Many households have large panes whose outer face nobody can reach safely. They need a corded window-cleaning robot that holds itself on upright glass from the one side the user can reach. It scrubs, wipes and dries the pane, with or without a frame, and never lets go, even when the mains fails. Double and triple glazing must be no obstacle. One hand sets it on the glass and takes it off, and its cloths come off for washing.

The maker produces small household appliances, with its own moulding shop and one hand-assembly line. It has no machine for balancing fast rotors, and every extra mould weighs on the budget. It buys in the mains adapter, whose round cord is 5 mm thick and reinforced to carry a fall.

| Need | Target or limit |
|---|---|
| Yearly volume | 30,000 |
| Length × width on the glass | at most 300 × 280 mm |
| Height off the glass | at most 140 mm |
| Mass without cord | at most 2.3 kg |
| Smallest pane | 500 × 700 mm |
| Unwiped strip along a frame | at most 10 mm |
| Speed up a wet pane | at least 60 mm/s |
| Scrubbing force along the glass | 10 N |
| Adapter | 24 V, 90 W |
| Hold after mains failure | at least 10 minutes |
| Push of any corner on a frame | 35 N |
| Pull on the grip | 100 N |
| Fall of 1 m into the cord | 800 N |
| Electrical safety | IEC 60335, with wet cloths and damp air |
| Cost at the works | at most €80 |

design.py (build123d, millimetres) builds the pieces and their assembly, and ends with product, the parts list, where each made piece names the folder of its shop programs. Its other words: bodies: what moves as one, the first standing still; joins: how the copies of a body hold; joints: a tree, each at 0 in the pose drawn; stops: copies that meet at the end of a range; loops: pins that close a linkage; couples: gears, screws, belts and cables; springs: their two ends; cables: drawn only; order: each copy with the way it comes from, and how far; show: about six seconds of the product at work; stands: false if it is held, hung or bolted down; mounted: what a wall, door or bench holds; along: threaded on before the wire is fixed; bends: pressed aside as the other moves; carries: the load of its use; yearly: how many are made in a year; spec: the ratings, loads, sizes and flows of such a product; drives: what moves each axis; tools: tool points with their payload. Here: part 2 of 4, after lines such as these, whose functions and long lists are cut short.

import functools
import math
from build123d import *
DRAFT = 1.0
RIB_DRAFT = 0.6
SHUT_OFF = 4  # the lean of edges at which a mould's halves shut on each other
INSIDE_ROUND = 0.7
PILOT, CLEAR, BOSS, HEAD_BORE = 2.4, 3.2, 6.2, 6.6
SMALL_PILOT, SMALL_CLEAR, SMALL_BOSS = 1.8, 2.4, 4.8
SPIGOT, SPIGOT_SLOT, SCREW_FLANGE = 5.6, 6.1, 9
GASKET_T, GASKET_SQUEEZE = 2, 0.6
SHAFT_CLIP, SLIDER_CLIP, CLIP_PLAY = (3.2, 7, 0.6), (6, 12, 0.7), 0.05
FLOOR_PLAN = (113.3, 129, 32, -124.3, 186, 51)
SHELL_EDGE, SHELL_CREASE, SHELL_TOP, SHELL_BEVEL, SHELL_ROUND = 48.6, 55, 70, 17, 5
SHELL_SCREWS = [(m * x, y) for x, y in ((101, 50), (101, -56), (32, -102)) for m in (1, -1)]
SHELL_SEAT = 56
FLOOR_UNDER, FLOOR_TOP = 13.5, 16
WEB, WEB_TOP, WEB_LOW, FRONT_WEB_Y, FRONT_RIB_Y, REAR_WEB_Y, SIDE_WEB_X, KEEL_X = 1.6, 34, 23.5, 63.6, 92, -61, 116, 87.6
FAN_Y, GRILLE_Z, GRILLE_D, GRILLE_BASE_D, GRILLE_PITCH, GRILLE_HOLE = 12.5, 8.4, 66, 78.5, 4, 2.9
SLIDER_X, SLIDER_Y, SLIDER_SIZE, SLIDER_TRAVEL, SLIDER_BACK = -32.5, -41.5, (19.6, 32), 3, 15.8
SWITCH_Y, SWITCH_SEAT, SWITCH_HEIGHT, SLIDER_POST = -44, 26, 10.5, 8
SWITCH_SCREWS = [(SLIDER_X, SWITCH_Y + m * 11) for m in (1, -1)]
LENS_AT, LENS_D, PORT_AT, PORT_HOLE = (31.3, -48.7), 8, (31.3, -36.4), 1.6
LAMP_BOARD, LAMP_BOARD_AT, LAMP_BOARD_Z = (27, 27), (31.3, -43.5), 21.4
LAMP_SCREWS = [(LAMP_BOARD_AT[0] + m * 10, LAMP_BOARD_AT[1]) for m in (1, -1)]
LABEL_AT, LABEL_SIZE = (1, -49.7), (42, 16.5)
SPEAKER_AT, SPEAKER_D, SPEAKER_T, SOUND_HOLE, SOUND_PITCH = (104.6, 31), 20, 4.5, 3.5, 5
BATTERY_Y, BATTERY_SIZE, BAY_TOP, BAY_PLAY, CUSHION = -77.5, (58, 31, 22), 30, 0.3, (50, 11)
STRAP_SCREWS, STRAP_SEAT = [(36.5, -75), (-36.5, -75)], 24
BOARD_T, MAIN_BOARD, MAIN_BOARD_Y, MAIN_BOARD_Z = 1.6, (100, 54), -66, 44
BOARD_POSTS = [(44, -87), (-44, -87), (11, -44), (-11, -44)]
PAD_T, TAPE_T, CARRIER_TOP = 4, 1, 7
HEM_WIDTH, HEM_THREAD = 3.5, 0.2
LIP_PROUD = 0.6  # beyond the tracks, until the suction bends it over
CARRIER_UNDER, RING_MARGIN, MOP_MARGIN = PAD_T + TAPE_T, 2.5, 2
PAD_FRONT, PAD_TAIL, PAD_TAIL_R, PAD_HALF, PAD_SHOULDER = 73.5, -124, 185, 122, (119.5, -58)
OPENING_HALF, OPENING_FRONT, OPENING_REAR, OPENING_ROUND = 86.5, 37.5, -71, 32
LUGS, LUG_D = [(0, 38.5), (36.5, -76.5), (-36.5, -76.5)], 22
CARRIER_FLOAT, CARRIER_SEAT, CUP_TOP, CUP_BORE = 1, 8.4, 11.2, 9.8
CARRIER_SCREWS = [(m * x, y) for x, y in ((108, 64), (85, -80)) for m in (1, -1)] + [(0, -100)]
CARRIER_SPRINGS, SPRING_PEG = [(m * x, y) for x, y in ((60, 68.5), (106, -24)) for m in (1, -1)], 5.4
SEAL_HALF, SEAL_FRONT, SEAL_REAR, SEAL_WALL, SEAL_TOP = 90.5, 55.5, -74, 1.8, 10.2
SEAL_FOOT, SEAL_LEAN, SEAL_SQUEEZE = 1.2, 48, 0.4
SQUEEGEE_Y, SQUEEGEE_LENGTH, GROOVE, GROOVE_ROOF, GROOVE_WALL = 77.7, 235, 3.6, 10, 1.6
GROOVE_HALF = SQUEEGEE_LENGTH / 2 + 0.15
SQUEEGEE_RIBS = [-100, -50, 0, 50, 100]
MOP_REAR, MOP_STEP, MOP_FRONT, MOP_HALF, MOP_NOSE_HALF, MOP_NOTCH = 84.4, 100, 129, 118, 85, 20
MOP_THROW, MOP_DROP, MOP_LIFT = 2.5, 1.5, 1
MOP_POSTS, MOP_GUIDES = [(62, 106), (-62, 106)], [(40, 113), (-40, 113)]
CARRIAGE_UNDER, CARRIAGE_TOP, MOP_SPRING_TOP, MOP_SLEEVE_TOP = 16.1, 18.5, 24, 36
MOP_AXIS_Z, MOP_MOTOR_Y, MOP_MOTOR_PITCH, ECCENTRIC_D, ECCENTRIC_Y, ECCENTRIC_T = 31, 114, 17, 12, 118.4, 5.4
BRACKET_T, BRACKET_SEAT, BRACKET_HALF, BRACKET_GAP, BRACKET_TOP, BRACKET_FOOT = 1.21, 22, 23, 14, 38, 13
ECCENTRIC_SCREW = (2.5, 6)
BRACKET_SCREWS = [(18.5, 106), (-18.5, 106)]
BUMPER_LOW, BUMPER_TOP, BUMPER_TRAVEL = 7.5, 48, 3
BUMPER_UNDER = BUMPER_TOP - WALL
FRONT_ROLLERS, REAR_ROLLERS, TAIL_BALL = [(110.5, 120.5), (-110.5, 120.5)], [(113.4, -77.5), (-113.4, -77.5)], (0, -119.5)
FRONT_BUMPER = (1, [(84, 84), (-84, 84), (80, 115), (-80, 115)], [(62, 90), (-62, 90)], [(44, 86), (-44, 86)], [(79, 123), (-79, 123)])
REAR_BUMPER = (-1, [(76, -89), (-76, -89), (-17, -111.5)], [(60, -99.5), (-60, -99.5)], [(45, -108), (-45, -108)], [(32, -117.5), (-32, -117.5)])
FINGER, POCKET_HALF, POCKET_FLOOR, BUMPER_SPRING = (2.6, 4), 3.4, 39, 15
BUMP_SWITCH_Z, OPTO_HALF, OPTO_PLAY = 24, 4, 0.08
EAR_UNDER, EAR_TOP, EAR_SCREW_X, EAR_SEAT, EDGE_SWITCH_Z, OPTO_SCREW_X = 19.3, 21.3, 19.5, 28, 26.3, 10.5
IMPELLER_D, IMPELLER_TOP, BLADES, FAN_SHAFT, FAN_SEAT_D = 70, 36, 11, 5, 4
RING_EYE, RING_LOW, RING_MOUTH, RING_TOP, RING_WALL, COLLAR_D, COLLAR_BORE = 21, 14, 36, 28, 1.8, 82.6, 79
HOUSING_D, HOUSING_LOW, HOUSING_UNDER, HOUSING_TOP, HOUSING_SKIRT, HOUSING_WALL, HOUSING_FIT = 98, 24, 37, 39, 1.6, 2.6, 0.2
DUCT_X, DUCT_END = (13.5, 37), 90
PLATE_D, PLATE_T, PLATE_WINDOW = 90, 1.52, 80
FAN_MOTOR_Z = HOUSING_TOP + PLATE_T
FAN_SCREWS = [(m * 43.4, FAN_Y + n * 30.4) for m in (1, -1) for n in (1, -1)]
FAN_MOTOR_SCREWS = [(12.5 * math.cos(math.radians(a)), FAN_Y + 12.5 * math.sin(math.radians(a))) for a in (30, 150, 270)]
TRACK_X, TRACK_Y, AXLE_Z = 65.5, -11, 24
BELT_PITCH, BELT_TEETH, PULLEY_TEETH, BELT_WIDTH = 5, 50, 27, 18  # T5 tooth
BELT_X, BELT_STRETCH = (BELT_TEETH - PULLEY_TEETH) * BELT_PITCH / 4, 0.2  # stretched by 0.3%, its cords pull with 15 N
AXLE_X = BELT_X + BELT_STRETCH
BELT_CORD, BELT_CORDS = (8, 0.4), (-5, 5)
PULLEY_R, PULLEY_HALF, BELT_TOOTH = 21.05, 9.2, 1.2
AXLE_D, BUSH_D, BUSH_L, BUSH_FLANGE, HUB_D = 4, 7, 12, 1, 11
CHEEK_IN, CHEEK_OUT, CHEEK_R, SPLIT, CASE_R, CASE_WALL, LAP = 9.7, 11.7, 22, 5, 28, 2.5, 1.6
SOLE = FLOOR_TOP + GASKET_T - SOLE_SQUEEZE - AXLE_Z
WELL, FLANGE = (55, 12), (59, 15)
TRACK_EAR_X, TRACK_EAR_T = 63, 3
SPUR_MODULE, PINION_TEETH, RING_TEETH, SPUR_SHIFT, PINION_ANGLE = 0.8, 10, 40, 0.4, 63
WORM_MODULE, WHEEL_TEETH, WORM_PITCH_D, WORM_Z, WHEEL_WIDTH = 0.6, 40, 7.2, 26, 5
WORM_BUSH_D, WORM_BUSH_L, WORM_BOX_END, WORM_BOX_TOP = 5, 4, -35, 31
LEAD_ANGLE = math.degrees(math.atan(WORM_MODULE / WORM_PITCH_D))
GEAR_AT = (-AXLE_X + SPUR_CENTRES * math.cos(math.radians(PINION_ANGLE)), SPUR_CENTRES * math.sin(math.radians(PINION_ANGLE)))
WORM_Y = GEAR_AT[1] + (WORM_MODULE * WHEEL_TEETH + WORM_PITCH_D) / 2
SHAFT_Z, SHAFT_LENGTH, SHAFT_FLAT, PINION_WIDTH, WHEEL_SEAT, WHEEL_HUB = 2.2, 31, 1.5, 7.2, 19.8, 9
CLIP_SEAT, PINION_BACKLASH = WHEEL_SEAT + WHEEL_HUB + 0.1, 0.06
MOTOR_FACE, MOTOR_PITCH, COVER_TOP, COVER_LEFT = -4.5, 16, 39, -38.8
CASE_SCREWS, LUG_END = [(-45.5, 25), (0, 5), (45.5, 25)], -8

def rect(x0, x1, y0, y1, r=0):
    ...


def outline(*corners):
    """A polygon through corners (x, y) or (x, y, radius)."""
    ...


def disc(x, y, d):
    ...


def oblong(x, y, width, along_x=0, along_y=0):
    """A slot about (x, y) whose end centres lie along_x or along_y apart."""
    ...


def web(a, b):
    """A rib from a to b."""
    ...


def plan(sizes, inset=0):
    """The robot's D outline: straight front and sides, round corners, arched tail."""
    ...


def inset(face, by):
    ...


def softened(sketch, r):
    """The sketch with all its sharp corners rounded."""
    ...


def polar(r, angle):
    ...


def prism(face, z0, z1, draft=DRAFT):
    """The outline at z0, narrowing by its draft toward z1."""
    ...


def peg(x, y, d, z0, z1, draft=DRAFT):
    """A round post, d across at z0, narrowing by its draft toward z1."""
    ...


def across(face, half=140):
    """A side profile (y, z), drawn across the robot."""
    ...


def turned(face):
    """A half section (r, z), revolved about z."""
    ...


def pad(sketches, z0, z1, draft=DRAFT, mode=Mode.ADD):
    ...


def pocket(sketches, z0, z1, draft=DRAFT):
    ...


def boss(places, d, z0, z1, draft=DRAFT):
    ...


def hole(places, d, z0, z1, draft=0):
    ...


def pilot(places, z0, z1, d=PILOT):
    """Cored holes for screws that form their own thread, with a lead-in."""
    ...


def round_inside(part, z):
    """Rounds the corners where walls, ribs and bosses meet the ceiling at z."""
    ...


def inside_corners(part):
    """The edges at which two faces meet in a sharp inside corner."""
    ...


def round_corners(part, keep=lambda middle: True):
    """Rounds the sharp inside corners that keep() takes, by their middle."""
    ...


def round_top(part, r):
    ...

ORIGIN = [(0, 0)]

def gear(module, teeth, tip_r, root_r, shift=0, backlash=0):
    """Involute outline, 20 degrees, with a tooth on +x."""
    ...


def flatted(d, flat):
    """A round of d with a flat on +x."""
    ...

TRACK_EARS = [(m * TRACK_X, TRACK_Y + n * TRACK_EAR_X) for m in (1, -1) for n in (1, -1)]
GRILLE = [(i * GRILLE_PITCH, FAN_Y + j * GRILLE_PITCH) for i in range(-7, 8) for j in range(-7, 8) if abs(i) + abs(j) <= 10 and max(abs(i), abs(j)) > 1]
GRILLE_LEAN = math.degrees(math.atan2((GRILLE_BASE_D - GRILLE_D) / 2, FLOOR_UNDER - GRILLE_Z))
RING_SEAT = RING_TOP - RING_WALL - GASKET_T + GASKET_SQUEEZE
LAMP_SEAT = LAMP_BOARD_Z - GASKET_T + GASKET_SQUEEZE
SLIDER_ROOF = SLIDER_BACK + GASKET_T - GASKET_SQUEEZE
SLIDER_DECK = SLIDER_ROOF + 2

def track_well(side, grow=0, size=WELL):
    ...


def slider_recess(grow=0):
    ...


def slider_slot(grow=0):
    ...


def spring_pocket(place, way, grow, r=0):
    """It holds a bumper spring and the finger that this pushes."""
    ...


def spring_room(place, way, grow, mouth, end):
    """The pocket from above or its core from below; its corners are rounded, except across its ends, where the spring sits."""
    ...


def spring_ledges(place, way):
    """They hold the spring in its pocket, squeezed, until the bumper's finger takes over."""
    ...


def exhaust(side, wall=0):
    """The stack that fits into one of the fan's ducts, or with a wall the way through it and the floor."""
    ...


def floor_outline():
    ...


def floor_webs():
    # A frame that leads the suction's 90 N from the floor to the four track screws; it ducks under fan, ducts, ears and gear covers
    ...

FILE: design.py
def make_chassis():
    bumpers = (FRONT_BUMPER, REAR_BUMPER)
    guides = [p for b in bumpers for p in b[1]]
    pockets = [(p, b[0]) for b in bumpers for p in b[2]]
    switches = [(x, y, b[0]) for b in bumpers for x, y in b[3]]
    switch_screws = [(x, y - way * OPTO_SCREW_X) for x, y, way in switches]
    # Bosses on the floor, each with its height and the depth of its pilot hole
    seats = [(FAN_SCREWS, HOUSING_LOW, 9.1), (TRACK_EARS, AXLE_Z, 8.4), (STRAP_SCREWS, STRAP_SEAT, 8.4), (BRACKET_SCREWS, BRACKET_SEAT, 9)]
    with BuildPart() as chassis:
        pad(plan(FLOOR_PLAN, -6), FLOOR_UNDER, FLOOR_TOP, 0)
        # Ribs and battery bay
        floor_webs()
        ribs = [web((m * 17, FRONT_RIB_Y), (m * 111.2, FRONT_RIB_Y)) for m in (1, -1)] + [web((x, FRONT_WEB_Y), (x, FRONT_RIB_Y)) for x, _ in FRONT_BUMPER[1][:2]]
        pad(ribs + [web((x, y - 8), (x, y + 12)) for x, y in REAR_BUMPER[1][:2]], FLOOR_TOP, FLOOR_TOP + 5, RIB_DRAFT)
        # The collar that carries the fan ring, and two exhaust stacks that also locate the fan's housing
        pad(disc(0, FAN_Y, COLLAR_D) - disc(0, FAN_Y, COLLAR_BORE), FLOOR_TOP, RING_SEAT)
        pad([exhaust(m) for m in (1, -1)], FLOOR_TOP, RING_TOP - RING_WALL - 0.1, RIB_DRAFT)
        # Bosses and towers: shell screws, bumper guides, board posts, spring pockets
        for places, top, _ in seats:
            boss(places, BOSS + 0.3, FLOOR_TOP, top)
        boss(SHELL_SCREWS, HEAD_BORE + 4.4, FLOOR_TOP, SHELL_SEAT + 1, RIB_DRAFT)
        boss(guides, 8.6, FLOOR_TOP, BUMPER_UNDER - 0.1, RIB_DRAFT)
        boss(BOARD_POSTS, 7.6, FLOOR_TOP, MAIN_BOARD_Z)
        pad([spring_pocket(p, way, 2, 2.4) for p, way in pockets], FLOOR_TOP, BUMPER_UNDER - 0.2, RIB_DRAFT)
        # Bosses of the lamp board and the bumper switches, saddles that clock these, collar of the pressure port
        boss(LAMP_SCREWS, SMALL_BOSS + 0.2, FLOOR_TOP, LAMP_BOARD_Z)
        boss(switch_screws, SMALL_BOSS + 0.2, FLOOR_TOP, BUMP_SWITCH_Z)
        pad([rect(x - 5.7, x + 5.7, y - way * 3.9, y - way * 5.5) for x, y, way in switches], FLOOR_TOP, BUMP_SWITCH_Z + 2)
        pocket([rect(x - OPTO_HALF - OPTO_PLAY, x + OPTO_HALF + OPTO_PLAY, y, y - way * 7) for x, y, way in switches], BUMP_SWITCH_Z, BUMP_SWITCH_Z + 2, -3)
        pad(disc(*PORT_AT, 11.6) - disc(*PORT_AT, 8.6), FLOOR_TOP, LAMP_SEAT)
        # All these are rounded into the floor and into each other, and the floor is then trimmed to its outline
        fillet([e for e in inside_corners(chassis) if (e @ 0.5).Z < FLOOR_TOP + 0.01 or abs((e % 0.5).Z) > 0.9 and e.length > 3], INSIDE_ROUND)
        pad(floor_outline(), 0, SHELL_TOP, 0, Mode.INTERSECT)
        # Speaker collar and mop motor cradle
        pad(disc(*SPEAKER_AT, SPEAKER_D + 3) - disc(*SPEAKER_AT, SPEAKER_D + 0.1), FLOOR_TOP, FLOOR_TOP + 3, 0)
        pad(rect(-6, 6, 74.3, 75.7), FLOOR_TOP, MOP_AXIS_Z - 12.3, 0)
        # Intake boss
        boss([(0, FAN_Y)], GRILLE_BASE_D, FLOOR_UNDER, GRILLE_Z, GRILLE_LEAN)
        hole([(0, FAN_Y)], GRILLE_BASE_D - 1.5, FLOOR_TOP, GRILLE_Z + 2, GRILLE_LEAN)
        # The fan blows out through the floor, ahead of the chamber
        pocket([exhaust(m, WEB - 0.1) for m in (1, -1)], RING_TOP, FLOOR_UNDER, RIB_DRAFT)
        # Track wells
        pad([track_well(m, 1.5) for m in (1, -1)], FLOOR_UNDER, FLOOR_UNDER - 0.8, 0)
        pocket([track_well(m) for m in (1, -1)], FLOOR_TOP, FLOOR_UNDER - 1, 0)
        # Recess of the power slider with its switch's bosses, seat of the lamp lens
        pad(slider_recess(2), FLOOR_TOP, SLIDER_DECK, 0)
        boss(SWITCH_SCREWS, SMALL_BOSS + 0.2, SLIDER_DECK, SWITCH_SEAT)
        pocket(slider_recess(), FLOOR_UNDER, SLIDER_ROOF, RIB_DRAFT)
        pocket(Pos(SLIDER_X, SWITCH_Y) * slider_slot(), SLIDER_ROOF, SLIDER_DECK, 0)
        hole([LENS_AT], LENS_D, FLOOR_UNDER, FLOOR_TOP)
        hole([LENS_AT], LENS_D + 1.4, FLOOR_UNDER, FLOOR_UNDER + 0.7, 45)
        # Pilot holes, of which the mop bracket's end in pips under the floor
        boss(BRACKET_SCREWS, SPIGOT, FLOOR_UNDER, FLOOR_UNDER - 2, 0)
        for places, top, depth in seats:
            pilot(places, top, top - depth)
        for places, base, top in ((SWITCH_SCREWS, SLIDER_DECK, SWITCH_SEAT), (LAMP_SCREWS, FLOOR_TOP, LAMP_BOARD_Z), (switch_screws, FLOOR_TOP, BUMP_SWITCH_Z)):
            pilot(places, top, max(top - 6.6, base - 0.4), SMALL_PILOT)
        # Spigots that the pad carrier floats on, with a shoulder as its stop, and pegs for its springs
        boss(CARRIER_SCREWS, SPIGOT + 2, FLOOR_UNDER, CUP_TOP + CARRIER_FLOAT)
        boss(CARRIER_SCREWS, SPIGOT, CUP_TOP + CARRIER_FLOAT, CARRIER_SEAT, RIB_DRAFT)
        boss(CARRIER_SCREWS, BOSS, FLOOR_TOP, FLOOR_TOP + 1)
        pilot(CARRIER_SCREWS, CARRIER_SEAT, CARRIER_SEAT + 7.3)
        boss(CARRIER_SPRINGS, SPRING_PEG, FLOOR_UNDER, FLOOR_UNDER - 3, 3)
        hole(CARRIER_SPRINGS, SPRING_PEG - 2.8, FLOOR_UNDER - 3, FLOOR_UNDER, DRAFT)
        # Spigots that guide the mop carriage, slots for the mop's posts
        boss(MOP_GUIDES, SPIGOT, FLOOR_TOP, CARRIAGE_TOP + 0.2, 0)
        boss(MOP_GUIDES, SPIGOT, FLOOR_UNDER, FLOOR_UNDER - 2, 0)
        pilot(MOP_GUIDES, CARRIAGE_TOP + 0.2, FLOOR_UNDER - 2)
        pocket([oblong(x, y, 11.4, along_x=2 * MOP_THROW) for x, y in MOP_POSTS], FLOOR_TOP, FLOOR_UNDER, 0)
        # The towers are cored from below
        hole(SHELL_SCREWS, HEAD_BORE + 0.7, FLOOR_UNDER, SHELL_SEAT - 2, RIB_DRAFT)
        hole(SHELL_SCREWS, BOSS + 0.4, SHELL_SEAT + 1, SHELL_SEAT)
        hole(SHELL_SCREWS, CLEAR, SHELL_SEAT - 2, SHELL_SEAT)
        boss(guides, SPIGOT, BUMPER_UNDER - 0.1, BUMPER_TOP + 0.2, 0)
        hole(guides, 5, FLOOR_UNDER, BUMPER_TOP - 9, RIB_DRAFT)
        pilot(guides, BUMPER_TOP + 0.2, BUMPER_TOP - 7.3)
        hole(BOARD_POSTS, 4.2, FLOOR_UNDER, MAIN_BOARD_Z - 10.5, RIB_DRAFT)
        pilot(BOARD_POSTS, MAIN_BOARD_Z, MAIN_BOARD_Z - 8.7)
        add([spring_room(p, way, 0.2, FLOOR_UNDER, POCKET_FLOOR - 2) for p, way in pockets], mode=Mode.SUBTRACT)
        add([spring_room(p, way, 0.04, BUMPER_UNDER - 0.2, POCKET_FLOOR) for p, way in pockets], mode=Mode.SUBTRACT)
        pad([ledge for p, way in pockets for ledge in spring_ledges(p, way)], POCKET_FLOOR, BUMPER_UNDER - 0.4, RIB_DRAFT)
        pocket([rect(x - FINGER[0] / 2 - 0.3, x + FINGER[0] / 2 + 0.3, y - way * (BUMPER_TRAVEL + 0.3), y + way * (FINGER[1] + 0.3)) for (x, y), way in pockets], POCKET_FLOOR, POCKET_FLOOR - 2, 0)
        # Sound holes, outside the suction chamber
        with Locations(SPEAKER_AT), PolarLocations(SOUND_PITCH, 6, 30):
            hole(ORIGIN, SOUND_HOLE, FLOOR_UNDER, FLOOR_TOP)
        hole([SPEAKER_AT], SOUND_HOLE, FLOOR_UNDER, FLOOR_TOP)
        hole(GRILLE, GRILLE_HOLE, GRILLE_Z, GRILLE_Z + 2.5)
        hole([(PORT_AT[0] + x, PORT_AT[1] + y) for x, y in ((3, 0), (-3, 0), (0, 1.5), (0, -1.5))], PORT_HOLE, FLOOR_UNDER, FLOOR_TOP + INSIDE_ROUND)
    return chassis.part


SLIDER_ON = SLIDER_TRAVEL / 2
KNOB, KNOB_LOW = 4, SWITCH_SEAT - 4.5


def make_power_slider():
    """Drawn about the switch's knob."""
    half_x, half_y, middle = SLIDER_SIZE[0] / 2, SLIDER_SIZE[1] / 2, SLIDER_Y - SWITCH_Y
    under, top = FLOOR_UNDER + 0.3, SLIDER_BACK
    with BuildPart() as slider:
        pad(rect(-half_x, half_x, middle - half_y, middle + half_y, 2), top, under, 0)
        add(across(section(Edge.make_three_point_arc((middle - 5, under), (middle, under - 1.9), (middle + 5, under))), half_x - 0.3))
        # A clip in the post's groove holds the slider on its gasket against the suction
        boss(ORIGIN, SLIDER_POST, top, SWITCH_SEAT - 1.5, RIB_DRAFT)
        pocket(disc(0, 0, SLIDER_POST + 1) - disc(0, 0, SLIDER_CLIP[0]), SLIDER_DECK, SLIDER_DECK + SLIDER_CLIP[2] + CLIP_PLAY, 0)
        pocket(rect(0.03 - KNOB / 2, KNOB / 2 - 0.03, 0.03 - KNOB / 2, KNOB / 2 - 0.03), SWITCH_SEAT, KNOB_LOW, 0)
        hole(ORIGIN, 3, KNOB_LOW, top - 1, DRAFT)
    return slider.part


def make_lamp_lens():
    with BuildPart() as lens:
        boss(ORIGIN, LENS_D - 0.1, FLOOR_TOP, FLOOR_UNDER + 0.3, 0)
        fillet(lens.edges().group_by(Axis.Z)[0], 0.8)
        boss(ORIGIN, LENS_D + 3, FLOOR_TOP, FLOOR_TOP + 1.2, 0)
    return lens.part


BATTERY_TOP = FLOOR_TOP + BATTERY_SIZE[2]
STRAP_UNDER = BATTERY_TOP + GASKET_T - GASKET_SQUEEZE


def strap_arch(wall):
    """The room under the strap, or with a wall the strap's back."""
    half = BATTERY_SIZE[0] / 2 + wall
    corners = ((half + 2.3, STRAP_SEAT, 0), (half + 1.6, STRAP_UNDER + wall, 0.8 + wall))
    return Solid.extrude(Plane.XZ.offset(-10) * outline(*((m * x, z, r) for m in (1, -1) for x, z, r in corners[::m])), (0, -20, 0))


def make_battery_strap():
    # An arch over the pack, with a foot for each screw
    half = STRAP_SCREWS[0][0] + 4
    with BuildPart() as strap:
        add(strap_arch(1.8))
        pad(rect(-half, half, -10, 10), STRAP_SEAT, STRAP_SEAT + 2, 0)
        add(strap_arch(0), mode=Mode.SUBTRACT)
        add(prism(rect(-50, 50, -5.9, 5.9), STRAP_SEAT, STRAP_UNDER + 3), mode=Mode.INTERSECT)
        hole([(x, 0) for x, _ in STRAP_SCREWS], CLEAR, STRAP_SEAT, STRAP_SEAT + 2)
    return strap.part


def sheet_of(sketch, thickness):
    with BuildPart() as cut:
        pad(sketch, 0, thickness, 0)
    return cut.part


def label_outline():
    return rect(-LABEL_SIZE[0] / 2, LABEL_SIZE[0] / 2, -LABEL_SIZE[1] / 2, LABEL_SIZE[1] / 2, 0.8)


LABEL_T = 0.2


def make_rating_label():
    return sheet_of(label_outline(), LABEL_T)


def seal_line(grow):
    """The wall of the suction chamber."""
    half, front, rear = SEAL_HALF + grow, SEAL_FRONT + grow, SEAL_REAR - grow
    return outline((-half, rear, 27 + grow), (half, rear, 27 + grow), (half, front, 18 + grow), (-half, front, 18 + grow))


def seal_flare(grow, top=FLOOR_UNDER + SEAL_SQUEEZE):
    return prism(seal_line(SEAL_WALL / 2 + grow), SEAL_TOP, top, -SEAL_LEAN)


def track_gasket_outline():
    return rect(-FLANGE[1] - 0.3, FLANGE[1] + 0.3, -FLANGE[0], FLANGE[0], 1.5) - rect(-WELL[1], WELL[1], -WELL[0], WELL[0], 0.5)


def fan_gasket_outline():
    return disc(0, 0, COLLAR_D + 3.4) - disc(0, 0, COLLAR_BORE)


def port_gasket_outline():
    return disc(0, 0, 13.2) - disc(0, 0, 7)


def slider_gasket_outline():
    return slider_slot(3) - slider_slot()


def cushion_outline():
    return rect(-CUSHION[0] / 2, CUSHION[0] / 2, -CUSHION[1] / 2, CUSHION[1] / 2, 1.5)


def make_slider_gasket():
    return sheet_of(slider_gasket_outline(), GASKET_T)


def make_battery_cushion():
    return sheet_of(cushion_outline(), GASKET_T)


def make_chamber_gasket():
    """A band that grips the carrier's wall, and a lip that the air outside presses on the floor."""
    with BuildPart() as gasket:
        pad(seal_line(SEAL_WALL / 2 + SEAL_FOOT), CARRIER_TOP, SEAL_TOP, 0)
        add(seal_flare(SEAL_FOOT))
        add(seal_flare(0), mode=Mode.SUBTRACT)
        pocket(seal_line(SEAL_WALL / 2 - 0.05), CARRIER_TOP, SEAL_TOP, 0)
    return gasket.part


def make_track_gasket():
    return sheet_of(track_gasket_outline(), GASKET_T)


def make_fan_gasket():
    return sheet_of(fan_gasket_outline(), GASKET_T)


def make_port_gasket():
    return sheet_of(port_gasket_outline(), GASKET_T)


# ---------------------------------------------------------------- pads, carrier, squeegee


def ring_outline(margin, notches=True, corner=1.5):
    """The ring pad; the tape and the carrier lie a margin inside its rim."""
    (shoulder_x, shoulder_y), front = PAD_SHOULDER, PAD_FRONT - margin / 5
    with BuildSketch() as ring:
        add(outline(*((m * x, y) for m in (1, -1) for x, y in ((PAD_HALF - margin, front), (shoulder_x - margin, shoulder_y), (shoulder_x - margin, -130))[::m])))
        add(disc(0, PAD_TAIL + PAD_TAIL_R, 2 * (PAD_TAIL_R - margin / 2)), mode=Mode.INTERSECT)
        add([oblong(x + math.copysign(10, x), y + 1, 34, along_x=20) for x, y in REAR_ROLLERS] + [oblong(0, TAIL_BALL[1] - 3.5, 22.4, along_y=10)], mode=Mode.SUBTRACT)
        add(outline(*((m * OPENING_HALF, y, r) for m in (1, -1) for y, r in ((OPENING_FRONT, 5), (OPENING_REAR, OPENING_ROUND))[::m])), mode=Mode.SUBTRACT)
        if notches:
            add([disc(x, y, LUG_D) for x, y in LUGS], mode=Mode.SUBTRACT)
    return softened(ring, corner) if corner else ring.face()


def mop_outline(margin):
    half, nose, step, front, rear = MOP_HALF - margin, MOP_NOSE_HALF - margin / 4, MOP_STEP - margin / 4, MOP_FRONT - margin, MOP_REAR + margin / 2
    return outline(*((m * x, y, r) for m in (1, -1) for x, y, r in ((half, rear, 1.5), (half, step, 4), (nose, step, MOP_NOTCH), (nose, front, 4))[::m]))


def make_ring_pad():
    return sheet_of(ring_outline(0), PAD_T)


def hem(edge, cloth, way, sharp=None):
    """The overlock seam that wraps a pad's edge; way is 1 at its rim and -1 round its opening."""
    over, back = Face(edge.offset_2d(way * HEM_THREAD)), Face((sharp or edge).offset_2d(-way * HEM_WIDTH))
    with BuildPart() as seam:
        pad(over - back if way > 0 else back - over, -HEM_THREAD, PAD_T + HEM_THREAD, 0)
        pocket(cloth, 0, PAD_T, 0)
    return seam.part


def make_ring_hem():
    return hem(ring_outline(0).outer_wire(), ring_outline(0), 1, ring_outline(0, corner=0).outer_wire())


def make_opening_hem():
    return hem(ring_outline(0).inner_wires()[0], ring_outline(0), -1)


def make_mop_hem():
    return hem(mop_outline(0).outer_wire(), mop_outline(0), 1)


def ring_tape_outline():
    """It is punched over the screws."""
    return ring_outline(RING_MARGIN) - [disc(x, y, CUP_BORE) for x, y in CARRIER_SCREWS]


def make_ring_tape():
    return sheet_of(ring_tape_outline(), TAPE_T)


def make_mop_pad():
    return sheet_of(mop_outline(0), PAD_T)


def make_mop_tape():
    return sheet_of(mop_outline(MOP_MARGIN), TAPE_T)


GROOVE_LOW, RIB_Z = 4, (5.2, 6.6)


def groove(half_x, half_y, r=0):
    return rect(-half_x, half_x, SQUEEGEE_Y - half_y, SQUEEGEE_Y + half_y, r)


def groove_room():
    return prism(groove(GROOVE_HALF, GROOVE / 2 + 0.05), GROOVE_LOW, GROOVE_ROOF, RIB_DRAFT)


def groove_windows():
    sides, ends = (prism(groove(*half), GROOVE_ROOF + 1.8, RIB_Z[1], lean) for half, lean in (((7, GROOVE / 2 + 0.1), RIB_DRAFT), ((6, GROOVE), SHUT_OFF)))
    return [Pos(x, 0) * (sides & ends) for x in SQUEEGEE_RIBS]


def make_pad_carrier():
    with BuildPart() as carrier:
        pad(ring_outline(RING_MARGIN, notches=False), CARRIER_UNDER, CARRIER_TOP, 0)
        pad(rect(-GROOVE_HALF + 1, GROOVE_HALF - 1, PAD_FRONT - 2, SQUEEGEE_Y - GROOVE / 2), CARRIER_UNDER, CARRIER_TOP, 0)
        # Lugs that locate the pad in its notches
        lugs = [disc(x, y, LUG_D - 1.2) & (rect(-99, 99, OPENING_FRONT + 1, 99) if y > 0 else rect(-99, 99, -99, OPENING_REAR - 1)) for x, y in LUGS]
        pad(lugs, CARRIER_UNDER, CARRIER_UNDER - 2.2, 0)
        # Wall of the suction chamber, ribs and spring pegs
        pad(seal_line(SEAL_WALL / 2) - seal_line(-SEAL_WALL / 2), CARRIER_TOP, SEAL_TOP, RIB_DRAFT)
        ribs = [rect(m * (SEAL_HALF + 4), m * 113, y - 0.6, y + 0.6) for m in (1, -1) for y in (-38, -5, 30)]
        ribs += [rect(x - 0.6, x + 0.6, SEAL_FRONT + 4, SQUEEGEE_Y - 3) for x in (-75, -12, 12, 75)] + [rect(x - 0.6, x + 0.6, -112, SEAL_REAR - 4) for x in (-52, -20, 20, 52)]
        pad(ribs, CARRIER_TOP, CARRIER_TOP + 3, 0)
        boss(CARRIER_SPRINGS, SPRING_PEG, CARRIER_TOP, CARRIER_TOP + 1.5, 25)
        # Cups for the flanged screws; their slots point at the middle, so that shrinkage can't bind them
        boss(CARRIER_SCREWS, CUP_BORE + 3.2, CARRIER_TOP, CUP_TOP)
        hole(CARRIER_SCREWS, CUP_BORE, CARRIER_UNDER, CARRIER_SEAT + CARRIER_FLOAT, DRAFT)
        slots = [Pos(x, y) * Rot(0, 0, math.degrees(math.atan2(y, x))) * oblong(0, 0, SPIGOT_SLOT - 0.1, along_x=0.6) for x, y in CARRIER_SCREWS]
        pocket(slots, CUP_TOP, CARRIER_SEAT, 0)
        pocket([inset(slot, -0.4) for slot in slots], CUP_TOP, CUP_TOP - 0.5, 45)
        # The squeegee's groove, with pairs of ribs under windows
        pad(groove(GROOVE_HALF + 1.3, GROOVE / 2 + GROOVE_WALL, 1), GROOVE_LOW, GROOVE_ROOF + 1.8)
        add([groove_room(), *groove_windows()], mode=Mode.SUBTRACT)
        pad([rect(x - 5, x + 5, SQUEEGEE_Y + m * (GROOVE / 2 - 0.5), SQUEEGEE_Y + m * (GROOVE / 2 + 0.5)) for x in SQUEEGEE_RIBS for m in (1, -1)], *RIB_Z, 0)
    return carrier.part


def squeegee_section():
    """Root with its two snap grooves, and one slender lip that folds over at 3 N."""
    root = GROOVE / 2 - 0.05
    side = [(0.25, -LIP_PROUD), (0.45, 3.8), (root, 4.3), (root, RIB_Z[0] - 0.1), (root - 0.5, RIB_Z[0] - 0.1), (root - 0.5, RIB_Z[1]), (root, RIB_Z[1]), (root, GROOVE_ROOF - 1), (root - 0.7, GROOVE_ROOF)]
    return side + [(-y, z) for y, z in side[::-1]]


def make_squeegee():
    with BuildPart() as squeegee:
        add(across(outline(*squeegee_section()), SQUEEGEE_LENGTH / 2))
    return squeegee.part


# ---------------------------------------------------------------- front mop

MOP_POST_TOP = MOP_SLEEVE_TOP + MOP_DROP

def make_mop_plate():
    with BuildPart() as plate:
        pad(mop_outline(MOP_MARGIN), CARRIER_UNDER, CARRIER_TOP + 3)
        pocket(inset(mop_outline(MOP_MARGIN), 1.4), CARRIER_TOP + 3, CARRIER_TOP)
        # The lip that the pad is laid against, and that takes its drag
        pad(rect(-MOP_NOSE_HALF, MOP_NOSE_HALF, MOP_REAR - 1.5, MOP_REAR + 1.5), CARRIER_UNDER, CARRIER_TOP, 0)
        pad(rect(-MOP_NOSE_HALF, MOP_NOSE_HALF, MOP_REAR - 1.5, MOP_REAR - HEM_THREAD), CARRIER_UNDER, CARRIER_UNDER - 2.2, 0)
        # Ribs, and the two posts that it floats on
        pad([rect(x - 0.6, x + 0.6, MOP_REAR + 2, MOP_FRONT - 3) for x in (-76, -50, -25, 0, 25, 50, 76)], CARRIER_TOP, CARRIER_TOP + 3)
        boss(MOP_POSTS, 8, CARRIER_TOP, MOP_SPRING_TOP - MOP_LIFT, RIB_DRAFT)
        boss(MOP_POSTS, 6.4, MOP_SPRING_TOP - MOP_LIFT, MOP_POST_TOP, RIB_DRAFT)
        hole(MOP_POSTS, 3.8, CARRIER_UNDER, MOP_POST_TOP - 9.2, RIB_DRAFT)
        pilot(MOP_POSTS, MOP_POST_TOP, MOP_POST_TOP - 7.4)
    return plate.part


def make_mop_carriage():
    # A Scotch yoke that slides on the floor and carries the mop's posts
    jaw = ECCENTRIC_D / 2 + 0.03
    with BuildPart() as carriage:
        pad(outline(*((m * x, y, 2) for m in (1, -1) for x, y in ((28, 116.5), (28, 98), (71, 98), (71, 126))[::m])), CARRIAGE_UNDER, CARRIAGE_TOP, 0)
        # Fork for the eccentric
        pad([rect(m * jaw, m * (jaw + 2.8), ECCENTRIC_Y - 0.3, ECCENTRIC_Y + ECCENTRIC_T + 0.3) for m in (1, -1)], CARRIAGE_TOP, MOP_AXIS_Z + 6, RIB_DRAFT)
        for m in (1, -1):
            gusset = outline((m * (jaw + 2), CARRIAGE_TOP), (m * 26, CARRIAGE_TOP), (m * (jaw + 2), MOP_AXIS_Z + 3))
            add(Solid.extrude(Plane.XZ.offset(-ECCENTRIC_Y - 6) * gusset, (0, -6, 0)) & prism(rect(-30, 30, ECCENTRIC_Y + 1.8, ECCENTRIC_Y + 3.6), CARRIAGE_TOP, MOP_AXIS_Z + 4, RIB_DRAFT))
        # Spring cups and sleeves for the mop's posts
        boss(MOP_POSTS, 14.4, CARRIAGE_TOP, MOP_SPRING_TOP + 2)
        boss(MOP_POSTS, 10.4, MOP_SPRING_TOP + 2, MOP_SLEEVE_TOP, RIB_DRAFT)
        hole(MOP_POSTS, 10.7, CARRIAGE_UNDER, MOP_SPRING_TOP, DRAFT)
        hole(MOP_POSTS, 6.8, MOP_SPRING_TOP, MOP_SLEEVE_TOP, RIB_DRAFT)
        pocket([oblong(x, y, SPIGOT_SLOT, along_x=2 * MOP_THROW) for x, y in MOP_GUIDES], CARRIAGE_TOP, CARRIAGE_UNDER, 0)
    return carriage.part


def eccentric_bore():
    return flatted(AXLE_D + 0.05, SHAFT_FLAT + 0.03)


def make_eccentric():
    # Drawn about the motor's shaft; its set screw lies 1 under the running face
    with BuildPart() as eccentric:
        pad(disc(MOP_THROW, 0, ECCENTRIC_D), 0, ECCENTRIC_T, 0)
        pocket(eccentric_bore(), 0, ECCENTRIC_T, 0)
        add(Plane.YZ * peg(0, ECCENTRIC_T / 2, ECCENTRIC_SCREW[0], 0, ECCENTRIC_D, 0), mode=Mode.SUBTRACT)
    return eccentric.part


BRACKET_BORE, BRACKET_RELIEF = 7.1, BRACKET_SEAT + 3


def make_mop_bracket():
    # Its face is on y = 0, its two feet point back
    with BuildPart() as bracket:
        t = BRACKET_T
        add(across(outline((-BRACKET_FOOT, BRACKET_SEAT), (t, BRACKET_SEAT, 2 * t), (t, BRACKET_TOP), (0, BRACKET_TOP), (0, BRACKET_SEAT + t, t), (-BRACKET_FOOT, BRACKET_SEAT + t)), BRACKET_HALF))
        pocket(rect(-BRACKET_GAP, BRACKET_GAP, -BRACKET_FOOT, t), BRACKET_SEAT, BRACKET_RELIEF, 0)
        hole([(x, y - MOP_MOTOR_Y) for x, y in BRACKET_SCREWS], CLEAR, BRACKET_SEAT, BRACKET_SEAT + t)
        with BuildSketch(Plane.XZ):
            with Locations((0, MOP_AXIS_Z)):
                Circle(BRACKET_BORE / 2)
                with GridLocations(MOP_MOTOR_PITCH, 0, 2, 1):
                    Circle(CLEAR / 2)
        extrude(amount=-t, mode=Mode.SUBTRACT)
    return bracket.part


# ---------------------------------------------------------------- fan


def dome(grow):
    """The fan ring's inner curve from eye to mouth, or a curve beside it."""
    return Edge.make_three_point_arc((RING_EYE + grow * 0.3, RING_LOW - grow), (31 + grow * 0.75, 19 - grow * 0.7), (RING_MOUTH + grow, RING_TOP - grow * 0.2))


def section(*path):
    """A face from arcs and the points that straight lines join them by."""
    edges, last = [], None
    for item in path + path[:1]:
        start, end = (item @ 0, item @ 1) if isinstance(item, Edge) else (Vector(item), Vector(item))
        if last is not None and (start - last).length > 1e-6:
            edges.append(Edge.make_line(last, start))
        if isinstance(item, Edge) and item not in edges:
            edges.append(item)
        last = end
    return Face(Wire(edges))


def housing_outline(wall, end=DUCT_END):
    """The fan's round casing with its two ducts."""
    ducts = [rect(m * (DUCT_X[0] + wall), m * (DUCT_X[1] - wall), FAN_Y, end - wall, max(3.2 - wall, 1.2)) for m in (1, -1)]
    return softened(disc(0, FAN_Y, HOUSING_D - 2 * wall) + ducts, 1)


def make_fan_ring():
    fit, under, bore = HOUSING_SKIRT + HOUSING_FIT, RING_TOP - RING_WALL, COLLAR_BORE / 2
    guide = outline((bore - 3, under), (bore - 0.05, under), (bore - 0.1, under - 2.8), (bore - 1.3, under - 4.2), (bore - 4.5, under - 4.2))
    with BuildPart() as ring:
        add(turned(section(dome(0), dome(RING_WALL).reversed(), (RING_EYE, RING_LOW - RING_WALL))))
        # The flange is the floor of casing and ducts; six ribs lead the ring into its collar
        pad(Pos(0, -FAN_Y) * housing_outline(fit, FRONT_WEB_Y + WEB / 2 + fit) - disc(0, 0, 2 * RING_MOUTH + 0.8), RING_TOP, under, 0)
        round_corners(ring, lambda p: p.Z < under + 0.01)
        # A flat keeps the gate's vestige off the housing's skirt, and still lies under its shoulder
        pocket(rect(HOUSING_D / 2 - fit - 0.5, HOUSING_D / 2, -10, 10), RING_TOP, under, 0)
        with PolarLocations(0, 6):
            add(Solid.extrude(Plane.XZ.offset(-0.7) * guide, (0, -1.4, 0)) & prism(rect(30, 45, -0.65, 0.65), under, under - 5))
    return ring.part


IMPELLER_HUB, IMPELLER_NOSE, IMPELLER_PARTING, IMPELLER_SEAT, FAN_SHAFT_END = 9.4, 19, 26.4, 30, 12.6
GATE_DRILL, GATE_DEPTH, DRILL_POINT = 4.1, 1.5, 59


def back_plate(drop, past=0):
    """The dished back of the impeller, from hub to rim."""
    return Edge.make_spline([Vector(3.5, 27 - drop * 1.2), Vector(18, 32.8 - drop * 1.05), Vector(IMPELLER_D / 2 + past, IMPELLER_TOP - drop)])


def make_impeller():
    """Open impeller with backward-curved blades; it turns anticlockwise seen from the motor."""
    flank = lambda off: Edge.make_three_point_arc(*(Vector(polar(r, a)) + Vector(polar(off, a + lean)) for r, a, lean in ((9, 0, 75), (22, -17, 60), (37, -38, 45))))
    blade = prism(section(flank(0.9), flank(-0.9).reversed()), IMPELLER_TOP + 1, RING_LOW)
    tips = Edge.make_spline([Vector(IMPELLER_D / 2 - 0.15, RING_TOP - 0.3), Vector(30.3, 19.6), Vector(RING_EYE - 0.2, RING_LOW + 1)])
    with BuildPart() as impeller:
        add(turned(section(back_plate(1.8, 4), (IMPELLER_D / 2 + 4, IMPELLER_TOP + 3), (3.5, IMPELLER_TOP + 3))))
        with PolarLocations(0, BLADES):
            add(blade)
        round_corners(impeller)
        add(turned(section(back_plate(0), tips, (14, 17), (8, 23), (3.5, 23))), mode=Mode.INTERSECT)
        boss(ORIGIN, IMPELLER_HUB, IMPELLER_PARTING, IMPELLER_NOSE)
        boss(ORIGIN, IMPELLER_HUB, IMPELLER_PARTING, IMPELLER_SEAT)
        round_corners(impeller, lambda p: math.hypot(p.X, p.Y) < IMPELLER_HUB / 2 + 0.1)
        pocket(flatted(FAN_SEAT_D + 0.02, SHAFT_FLAT + 0.01), IMPELLER_SEAT, IMPELLER_NOSE, 0)
        # The gate in the hub is drilled out; the land on the back is trimmed to balance the rotor
        hole(ORIGIN, GATE_DRILL, IMPELLER_SEAT, IMPELLER_SEAT - GATE_DEPTH)
        hole(ORIGIN, GATE_DRILL, IMPELLER_SEAT - GATE_DEPTH, IMPELLER_SEAT - GATE_DEPTH - 0.6, DRILL_POINT)
        pad(disc(0, 0, 50) - disc(0, 0, 46.4), IMPELLER_TOP - 2.8, IMPELLER_TOP)
    return impeller.part


FAN_PILOT = 13


def fan_ears(width, length):
    """At each screw, a tongue that points at the fan's axis."""
    return [oblong(-length / 2, 0, width, along_x=length).moved(Pos(x, y) * Rot(0, 0, math.degrees(math.atan2(y - FAN_Y, x)))) for x, y in FAN_SCREWS]


def make_fan_housing():
    # Casing and ducts, which keep the damp air from board and battery
    with BuildPart() as housing:
        pad(housing_outline(0), HOUSING_LOW, HOUSING_TOP)
        round_top(housing, 0.8)
        boss(FAN_SCREWS, BOSS + 0.6, HOUSING_LOW, HOUSING_TOP)
        pad(fan_ears(3.4, 5), HOUSING_LOW, HOUSING_TOP)
        # Its skirt centres the fan ring, and the shoulder in it holds the ring on its gasket
        pocket(housing_outline(HOUSING_WALL), HOUSING_LOW, HOUSING_UNDER)
        round_inside(housing, HOUSING_UNDER)
        pocket(housing_outline(HOUSING_SKIRT), HOUSING_LOW, RING_TOP, RIB_DRAFT)
        pocket(housing_outline(HOUSING_SKIRT - 0.6), HOUSING_LOW, HOUSING_LOW + 1.2, 30)
        # Window for the motor plate, and four lugs that centre it
        hole([(0, FAN_Y)], PLATE_WINDOW, HOUSING_UNDER, HOUSING_TOP)
        with Locations((0, FAN_Y)), PolarLocations(0, 4):
            add(prism(rect(PLATE_D / 2 + 0.1, PLATE_D / 2 + 1.8, -4, 4), HOUSING_TOP, FAN_MOTOR_Z, 10))
        hole(FAN_SCREWS, CLEAR + 0.3, HOUSING_LOW, HOUSING_TOP, RIB_DRAFT)
    return housing.part


def plate_outline():
    with BuildSketch() as plate:
        add(softened(disc(0, FAN_Y, PLATE_D) + fan_ears(8.4, 12), 2))
        add([disc(0, FAN_Y, FAN_PILOT + 0.2)] + [disc(x, y, CLEAR) for x, y in FAN_MOTOR_SCREWS + FAN_SCREWS], mode=Mode.SUBTRACT)
    return plate.face()


def make_motor_plate():
    # The casing's lid: the impeller's air sweeps 50 cm2 of it, and takes the motor's 8 W away at a rise of 25 K
    return sheet_of(plate_outline(), PLATE_T)


# ---------------------------------------------------------------- track module

AXLES = [(-AXLE_X, 0), (AXLE_X, 0)]
SKID_Y = BELT_TOOTH - PULLEY_R + 0.3


def case_outline(wall, low=SOLE):
    r = CASE_R - wall
    return outline((-AXLE_X - r, low), (AXLE_X + r, low), (AXLE_X + r, r, r), (-AXLE_X - r, r, r))


def case_half(way):
    """One half of the track's case, from the split to its cheek, with sole flange and axle seats."""
    cheek_in, cheek_out = way * CHEEK_IN, way * CHEEK_OUT
    room = prism(case_outline(CASE_WALL, -15), SPLIT, cheek_in, RIB_DRAFT)
    pad(case_outline(0), SPLIT, cheek_out, RIB_DRAFT)
    pad(rect(-FLANGE[0], FLANGE[0], SOLE, SOLE + 2.3), SPLIT, way * FLANGE[1], RIB_DRAFT / 1.2)
    add(room.fillet(INSIDE_ROUND, room.edges().filter_by_position(Axis.Z, cheek_in - 0.01, cheek_in + 0.01)), mode=Mode.SUBTRACT)
    pad([disc(x, 0, 2 * CHEEK_R) & rect(-60, 60, -30, SOLE + 1) for x, _ in AXLES], cheek_in, cheek_out, 0)
    boss(AXLES, 9, cheek_in, way * (BUSH_L / 2 + 0.3))
    hole(AXLES, AXLE_D + 0.08, way * (BUSH_L / 2 + 0.3), way * (CHEEK_IN + 0.5), RIB_DRAFT)
    hole(AXLES, AXLE_D + 1.5, way * (BUSH_L / 2 + 0.3), way * (BUSH_L / 2 + 1.1), 43)


def case_lugs():
    return [disc(x, y, BOSS + 1) for x, y in CASE_SCREWS[::2]]


def case_mouth():
    """The open side of the frame, whose bevelled edges lean."""
    half = AXLE_X + CASE_R - CASE_WALL + 0.5
    return prism(outline(*((m * x, y) for m in (1, -1) for x, y in ((half, -CASE_R), (half, SOLE + 0.2), (half - 1.8, SOLE + 1.2))[::m])), -CHEEK_IN, SPLIT, -SHUT_OFF)


def ear_slots():
    """The way of each chassis screw through its ear, open toward the split."""
    top = CLEAR / 2 + (SPLIT + CLEAR / 2) * math.tan(math.radians(SHUT_OFF))
    slot = outline((-top, SPLIT), (-CLEAR / 2, -CLEAR / 2, 1.5), (CLEAR / 2, -CLEAR / 2, 1.5), (top, SPLIT))
    return [Plane.XZ.offset(2) * prism(Pos(m * TRACK_EAR_X, 0) * slot, 0, -TRACK_EAR_T - 4, 0) for m in (1, -1)]


def make_track_frame():
    with BuildPart() as frame:
        case_half(-1)
        pad(case_lugs(), SPLIT, LUG_END, RIB_DRAFT)
        boss(CASE_SCREWS[1:2], BOSS + 0.5, -CHEEK_IN, CHEEK_IN, RIB_DRAFT)
        round_corners(frame, lambda p: abs(p.Z + CHEEK_IN) < 0.01 or p.Z < -CHEEK_IN and p.Y > SOLE + 1)
        pilot(CASE_SCREWS[::2], SPLIT, LUG_END)
        pilot(CASE_SCREWS[1:2], CHEEK_IN, -1)
        hole(CASE_SCREWS[1:2], 3, -CHEEK_OUT, -2.6, RIB_DRAFT)
        pocket(case_outline(CASE_WALL / 2 - 0.05, -15) - case_outline(CASE_WALL + 1, -12), SPLIT, SPLIT - LAP - 0.1, RIB_DRAFT)
        # Slotted ears for the chassis screws
        pad([rect(m * (AXLE_X + CASE_R - 1), m * (TRACK_EAR_X + 4), -0.05, TRACK_EAR_T + 0.05) for m in (1, -1)], SPLIT, -5, RIB_DRAFT)
        add([*ear_slots(), case_mouth()], mode=Mode.SUBTRACT)
    return frame.part


def cover_outline(wall, lean=0):
    left, right, low, high = COVER_LEFT + wall, MOTOR_FACE - 0.1 - wall - lean, -4.2 + wall, 35.6 - wall
    return outline((left, low, 9 - wall), (right, low, 5 - wall), (right, high, max(2.2 - wall, 1.2)), (left, high, 6 - wall))


MOTOR_WALL, MOTOR_WALL_T, MOTOR_PILOT, BUSH_SEAT = (19, 33.3), 2.3, 10, BUSH_D - 0.03
PILOT_SEAT, WORM_BUSH_SEAT, DRIVER_HOLE = MOTOR_PILOT + 0.03, WORM_BUSH_D - 0.03, 5.5
BUSH_SHOULDER, WORM_BUSH_WALL = CHEEK_IN + BUSH_L - BUSH_FLANGE, WORM_BUSH_L - BUSH_FLANGE
SEAT_CHAMFER = 0.4


def along_worm(off, d, x0, x1, draft=0):
    """A round along the worm's axis, or off beside it."""
    return Plane.YZ * peg(WORM_Y, WORM_Z + off, d, x0, x1, draft)


def motor_wall_holes(pilot_d=PILOT_SEAT):
    return [along_worm(off, d, MOTOR_FACE + 0.5, MOTOR_FACE - MOTOR_WALL_T - 0.5) for off, d in ((0, pilot_d), (MOTOR_PITCH / 2, 2.7), (-MOTOR_PITCH / 2, 2.7))]


def motor_wall_at(z):
    return MOTOR_WALL_T - 0.1 + (COVER_TOP - z) * math.tan(math.radians(RIB_DRAFT))


def worm_box():
    """Four walls round the worm tie the motor's face to the bush at the shaft's end; the front one is cut down for the wheel."""
    (front, back), inside = MOTOR_WALL, MOTOR_FACE - MOTOR_WALL_T
    with BuildPart() as box:
        pad(outline((WORM_BOX_END, front), (MOTOR_FACE + 2, front), (MOTOR_FACE + 2, back), (WORM_BOX_END, back, 3.8)), CHEEK_OUT, COVER_TOP - 2.1, RIB_DRAFT)
        pocket(rect(MOTOR_FACE, 10, 0, 50), CHEEK_OUT, COVER_TOP, 0)
        pocket(rect(-50, inside - 0.1, 0, 50), COVER_TOP, WORM_BOX_TOP, RIB_DRAFT)
        pocket(rect(WORM_BOX_END + WORM_BUSH_WALL, inside + 0.1, front + 1.6, back - 1.6, 1), COVER_TOP, CHEEK_OUT, RIB_DRAFT)
        pocket(rect(-50, -13, 0, front + 2.2), COVER_TOP, WORM_Z - WHEEL_WIDTH / 2 - 1, RIB_DRAFT)
    return box.part


def make_track_shell():
    with BuildPart() as shell:
        case_half(1)
        pad(case_lugs(), SPLIT, CHEEK_OUT, RIB_DRAFT)
        pad(cover_outline(0) - case_outline(1), CHEEK_IN, CHEEK_OUT, 0)
        # The case lies in the vacuum: this lip laps into the frame, and is greased
        pad(case_outline(CASE_WALL / 2 + 0.05) - case_outline(CASE_WALL, -15), SPLIT, SPLIT - LAP, RIB_DRAFT)
        # Skid behind the belt's lower run
        pad(rect(-11, 11, SKID_Y, SOLE + 1), CHEEK_IN, CHEEK_OUT, 0)
        pad(outline(*((m * x, SKID_Y + y) for m in (1, -1) for x, y in ((5, 0), (7, 1.2), (7, 2.4), (3.8, 2.4), (3.8, 8), (2.1, 8), (2.1, 2.2))[::m])), CHEEK_IN, -BELT_WIDTH / 2, RIB_DRAFT)
        # Seats of the gear shaft's bush, the motor and the worm's bush, and a way for the driver to the motor's lower screw
        boss([GEAR_AT], HUB_D + 0.4, CHEEK_OUT, BUSH_SHOULDER)
        hole([GEAR_AT], BUSH_SEAT, CHEEK_IN, BUSH_SHOULDER)
        hole([GEAR_AT], BUSH_SEAT + 2 * SEAT_CHAMFER, BUSH_SHOULDER, BUSH_SHOULDER - SEAT_CHAMFER, 45)
        add(worm_box())
        # The roots are rounded, except where the cover and the motor sit close
        in_box = lambda p: WORM_BOX_END + 2 < p.X < MOTOR_FACE - 1 and MOTOR_WALL[0] + 1 < p.Y < MOTOR_WALL[1] - 1
        round_corners(shell, lambda p: abs(p.Z - CHEEK_OUT) < 0.01 and (in_box(p) or math.dist((p.X, p.Y), GEAR_AT) < HUB_D / 2 + 0.3))
        add(motor_wall_holes(), mode=Mode.SUBTRACT)
        add([along_worm(off, d, WORM_BOX_END - 1, WORM_BOX_END + WORM_BUSH_WALL + 1) for off, d in ((0, WORM_BUSH_SEAT), (-MOTOR_PITCH / 2, DRIVER_HOLE))], mode=Mode.SUBTRACT)
        add(along_worm(0, WORM_BUSH_SEAT + 2 * SEAT_CHAMFER, WORM_BOX_END, WORM_BOX_END + SEAT_CHAMFER, 45), mode=Mode.SUBTRACT)
        hole(CASE_SCREWS, CLEAR + 0.2, CHEEK_OUT, SPLIT, DRAFT)
    return shell.part


def cover_body(wall, top):
    """The cover's outside, or with a wall the room in it; the side that is notched for the motor's wall leans more than the others."""
    draft, lean = ((top - CHEEK_OUT) * math.tan(math.radians(angle)) for angle in (RIB_DRAFT, SHUT_OFF))
    sections = (CHEEK_OUT, cover_outline(wall)), (top, cover_outline(wall + draft, lean - draft))
    return Solid.make_loft([Pos(0, 0, z) * face.outer_wire() for z, face in sections], ruled=True)


def cover_notch():
    return prism(rect(MOTOR_FACE - 6, MOTOR_FACE + 3, MOTOR_WALL[0] - 0.1, MOTOR_WALL[1] + 0.1), CHEEK_OUT, COVER_TOP - 2, RIB_DRAFT)


def make_gear_cover():
    # It keeps the grease on worm and wheel
    with BuildPart() as cover:
        add(cover_body(0, COVER_TOP))
        round_top(cover, 1.5)
        (x0, y0), (x1, y1) = CASE_SCREWS[:2]
        pad([oblong(x0 + 4.5, y0, 7.2, along_x=9), oblong(x1 - 3, y1, 7.2, along_x=6)], CHEEK_OUT, CHEEK_OUT + 2, 0)
        add(cover_body(1.8, COVER_TOP - 2), mode=Mode.SUBTRACT)
        round_inside(cover, COVER_TOP - 2)
        add(cover_notch(), mode=Mode.SUBTRACT)
        hole(CASE_SCREWS[:2], CLEAR, CHEEK_OUT, CHEEK_OUT + 2)
    return cover.part


def pulley_outline():
    """Grooves for the T5 tooth."""
    edges, step, root = [], 360 / PULLEY_TEETH, PULLEY_R - BELT_TOOTH - 0.25
    mouth, floor = math.degrees(1.55 / PULLEY_R), math.degrees(1 / root)
    for a in (k * step for k in range(PULLEY_TEETH)):
        groove = [polar(PULLEY_R, a - mouth), polar(root, a - floor), polar(root, a + floor), polar(PULLEY_R, a + mouth)]
        edges += [Edge.make_line(p, q) for p, q in zip(groove, groove[1:])]
        edges.append(Edge.make_three_point_arc(groove[-1], polar(PULLEY_R, a + step / 2), polar(PULLEY_R, a + step - mouth)))
    return Face(Wire(edges))


PULLEY_BORE, PULLEY_WEB = 36, 1
PULLEY_GATE_END = 0.8 - CHEEK_IN  # the gate's vestige on the rim's end keeps clear of the frame's cheek


def pulley_blank():
    """Rim, web and hub; the draft from its middle crowns it, so that the belt runs true."""
    for end in (PULLEY_HALF, PULLEY_GATE_END):
        pad(pulley_outline(), 0, end, RIB_DRAFT)
    pocket(disc(0, 0, PULLEY_BORE) - disc(0, 0, HUB_D - 0.3), -PULLEY_HALF, -PULLEY_WEB)


def pulley_hub():
    """The bush is pressed in until its flange stops on the hub."""
    shoulder = BUSH_L / 2 - BUSH_FLANGE
    hole(ORIGIN, HUB_D + 1, PULLEY_HALF, shoulder)
    hole(ORIGIN, HUB_D + 1, -PULLEY_HALF, 0.1 - BUSH_L / 2)
    hole(ORIGIN, BUSH_D - 0.08, -BUSH_L / 2, shoulder)
    hole(ORIGIN, BUSH_D + 0.7, shoulder, shoulder - SEAT_CHAMFER, 45)


def make_idler():
    with BuildPart() as idler:
        pulley_blank()
        pocket(disc(0, 0, PULLEY_BORE) - disc(0, 0, HUB_D - 0.3), PULLEY_HALF, PULLEY_WEB)
        round_corners(idler, lambda p: abs(abs(p.Z) - PULLEY_WEB) < 0.01)
        pulley_hub()
    return idler.part


def make_drive_pulley():
    # The ring gear in its rim
    pitch_r, teeth_top = SPUR_MODULE * RING_TEETH / 2, PULLEY_WEB + 7.5
    with BuildPart() as pulley:
        pulley_blank()
        pocket(disc(0, 0, PULLEY_BORE), PULLEY_HALF, teeth_top, 0)
        pocket(gear(SPUR_MODULE, RING_TEETH, pitch_r + SPUR_MODULE * (1.25 + SPUR_SHIFT), pitch_r - SPUR_MODULE * (0.7 - SPUR_SHIFT), SPUR_SHIFT, -0.12), teeth_top, PULLEY_WEB, 0)
        # The teeth's ends are bevelled, so that the pinion finds its way in
        hole(ORIGIN, 2 * pitch_r + 2.2, teeth_top, teeth_top - 0.9, 60)
        boss(ORIGIN, HUB_D, PULLEY_WEB, BUSH_L / 2)
        round_corners(pulley, lambda p: abs(p.Z + PULLEY_WEB) < 0.01 or math.hypot(p.X, p.Y) < HUB_D)
        pulley_hub()
    return pulley.part


def belt_path(s, depth):
    """The point s along the belt's pitch line, depth inside its bore; s starts at the top of the drive pulley."""
    pitch_r, run = PULLEY_TEETH * BELT_PITCH / 2 / math.pi, 2 * BELT_X
    lap, s = divmod(s, run + math.pi * pitch_r)
    x, y = polar(PULLEY_R - depth, 90 + math.degrees(min(s / pitch_r, math.pi)))
    x += max(s - math.pi * pitch_r, 0) - BELT_X
    return (-x, -y) if lap % 2 else (x, y)


def make_belt_cord():
    """It lies on the belt's pitch line, and the mould holds it by its outer edge."""
    (width, thickness), pitch_d = BELT_CORD, PULLEY_TEETH * BELT_PITCH / math.pi
    with BuildPart() as cord:
        with BuildSketch():
            SlotCenterToCenter(2 * BELT_X, pitch_d + thickness)
            SlotCenterToCenter(2 * BELT_X, pitch_d - thickness, mode=Mode.SUBTRACT)
        extrude(amount=width / 2, both=True)
    return cord.part


def belt_cords():
    return [Pos(0, 0, z) * make_belt_cord() for z in BELT_CORDS]


def make_track_belt():
    tooth = ((-1.3, -0.3), (-1.3, 0), (-0.88, BELT_TOOTH), (0.88, BELT_TOOTH), (1.3, 0), (1.3, -0.3))
    teeth = [outline(*(belt_path((k + 0.5) * BELT_PITCH + s, depth) for s, depth in tooth)) for k in range(BELT_TEETH)]
    with BuildPart() as belt:
        with BuildSketch():
            SlotCenterToCenter(2 * BELT_X, 2 * AXLE_Z)
            SlotCenterToCenter(2 * BELT_X, 2 * PULLEY_R, mode=Mode.SUBTRACT)
            add([t if t.normal_at().Z > 0 else -t for t in teeth])
        extrude(amount=BELT_WIDTH / 2, both=True)
        add(belt_cords(), mode=Mode.SUBTRACT)
    return belt.part


SHAFT_CHAMFER = 0.3
PINION_TIP_R, PINION_ROOT_R = (SPUR_MODULE * (PINION_TEETH / 2 + SPUR_SHIFT + k) for k in (0.9, -1.25))


def make_gear_shaft():
    """The pinion is cut on the shaft; a flat drives it from the worm wheel, which a clip keeps on."""
    with BuildPart() as shaft:
        pad(gear(SPUR_MODULE, PINION_TEETH, PINION_TIP_R, PINION_ROOT_R, SPUR_SHIFT, PINION_BACKLASH), 0, PINION_WIDTH, 0)
        boss(ORIGIN, AXLE_D, PINION_WIDTH, SHAFT_LENGTH, 0)
        chamfer(shaft.edges().group_by(Axis.Z)[-1], SHAFT_CHAMFER)
        pocket(disc(0, 0, AXLE_D + 1) - disc(0, 0, SHAFT_CLIP[0]), CLIP_SEAT, CLIP_SEAT + SHAFT_CLIP[2] + CLIP_PLAY, 0)
        pocket(rect(SHAFT_FLAT, AXLE_D, -AXLE_D, AXLE_D), WHEEL_SEAT, SHAFT_LENGTH, 0)
    return shaft.part


WHEEL_TIP_R, WHEEL_BACKLASH = WORM_MODULE * (WHEEL_TEETH + 2) / 2, 0.1
WHEEL_LOW = WORM_Z - WHEEL_WIDTH / 2 - (SHAFT_Z + WHEEL_SEAT)


def wheel_body(rim):
    """The worm wheel from its rim: a cored web and a hub with a flat."""
    with BuildPart() as wheel:
        add(rim)
        for z0, z1 in ((WHEEL_LOW, WHEEL_LOW + 1.5), (WHEEL_LOW + WHEEL_WIDTH, WHEEL_LOW + WHEEL_WIDTH - 1.5)):
            hole(ORIGIN, 18, z0, z1, DRAFT)
        boss(ORIGIN, 8.4, WHEEL_LOW + WHEEL_WIDTH / 2, 0)
        boss(ORIGIN, 8.4, WHEEL_LOW + WHEEL_WIDTH / 2, WHEEL_HUB)
        pocket(flatted(AXLE_D - 0.06, SHAFT_FLAT - 0.03), 0, WHEEL_HUB, 0)
        pocket(flatted(AXLE_D + 0.6, SHAFT_FLAT + 0.3), 0, SEAT_CHAMFER, 45)
    return wheel.part


def make_worm_wheel():
    pitch_r = WORM_MODULE * WHEEL_TEETH / 2
    twist = math.degrees(WHEEL_WIDTH * math.tan(math.radians(LEAD_ANGLE)) / pitch_r)
    teeth = Rot(0, 0, -twist / 2) * gear(WORM_MODULE, WHEEL_TEETH, WHEEL_TIP_R, pitch_r - 1.25 * WORM_MODULE, 0, WHEEL_BACKLASH)
    return wheel_body(Pos(0, 0, WHEEL_LOW) * Solid.extrude_linear_with_rotation(teeth, (0, 0, 0), (0, 0, WHEEL_WIDTH), twist))
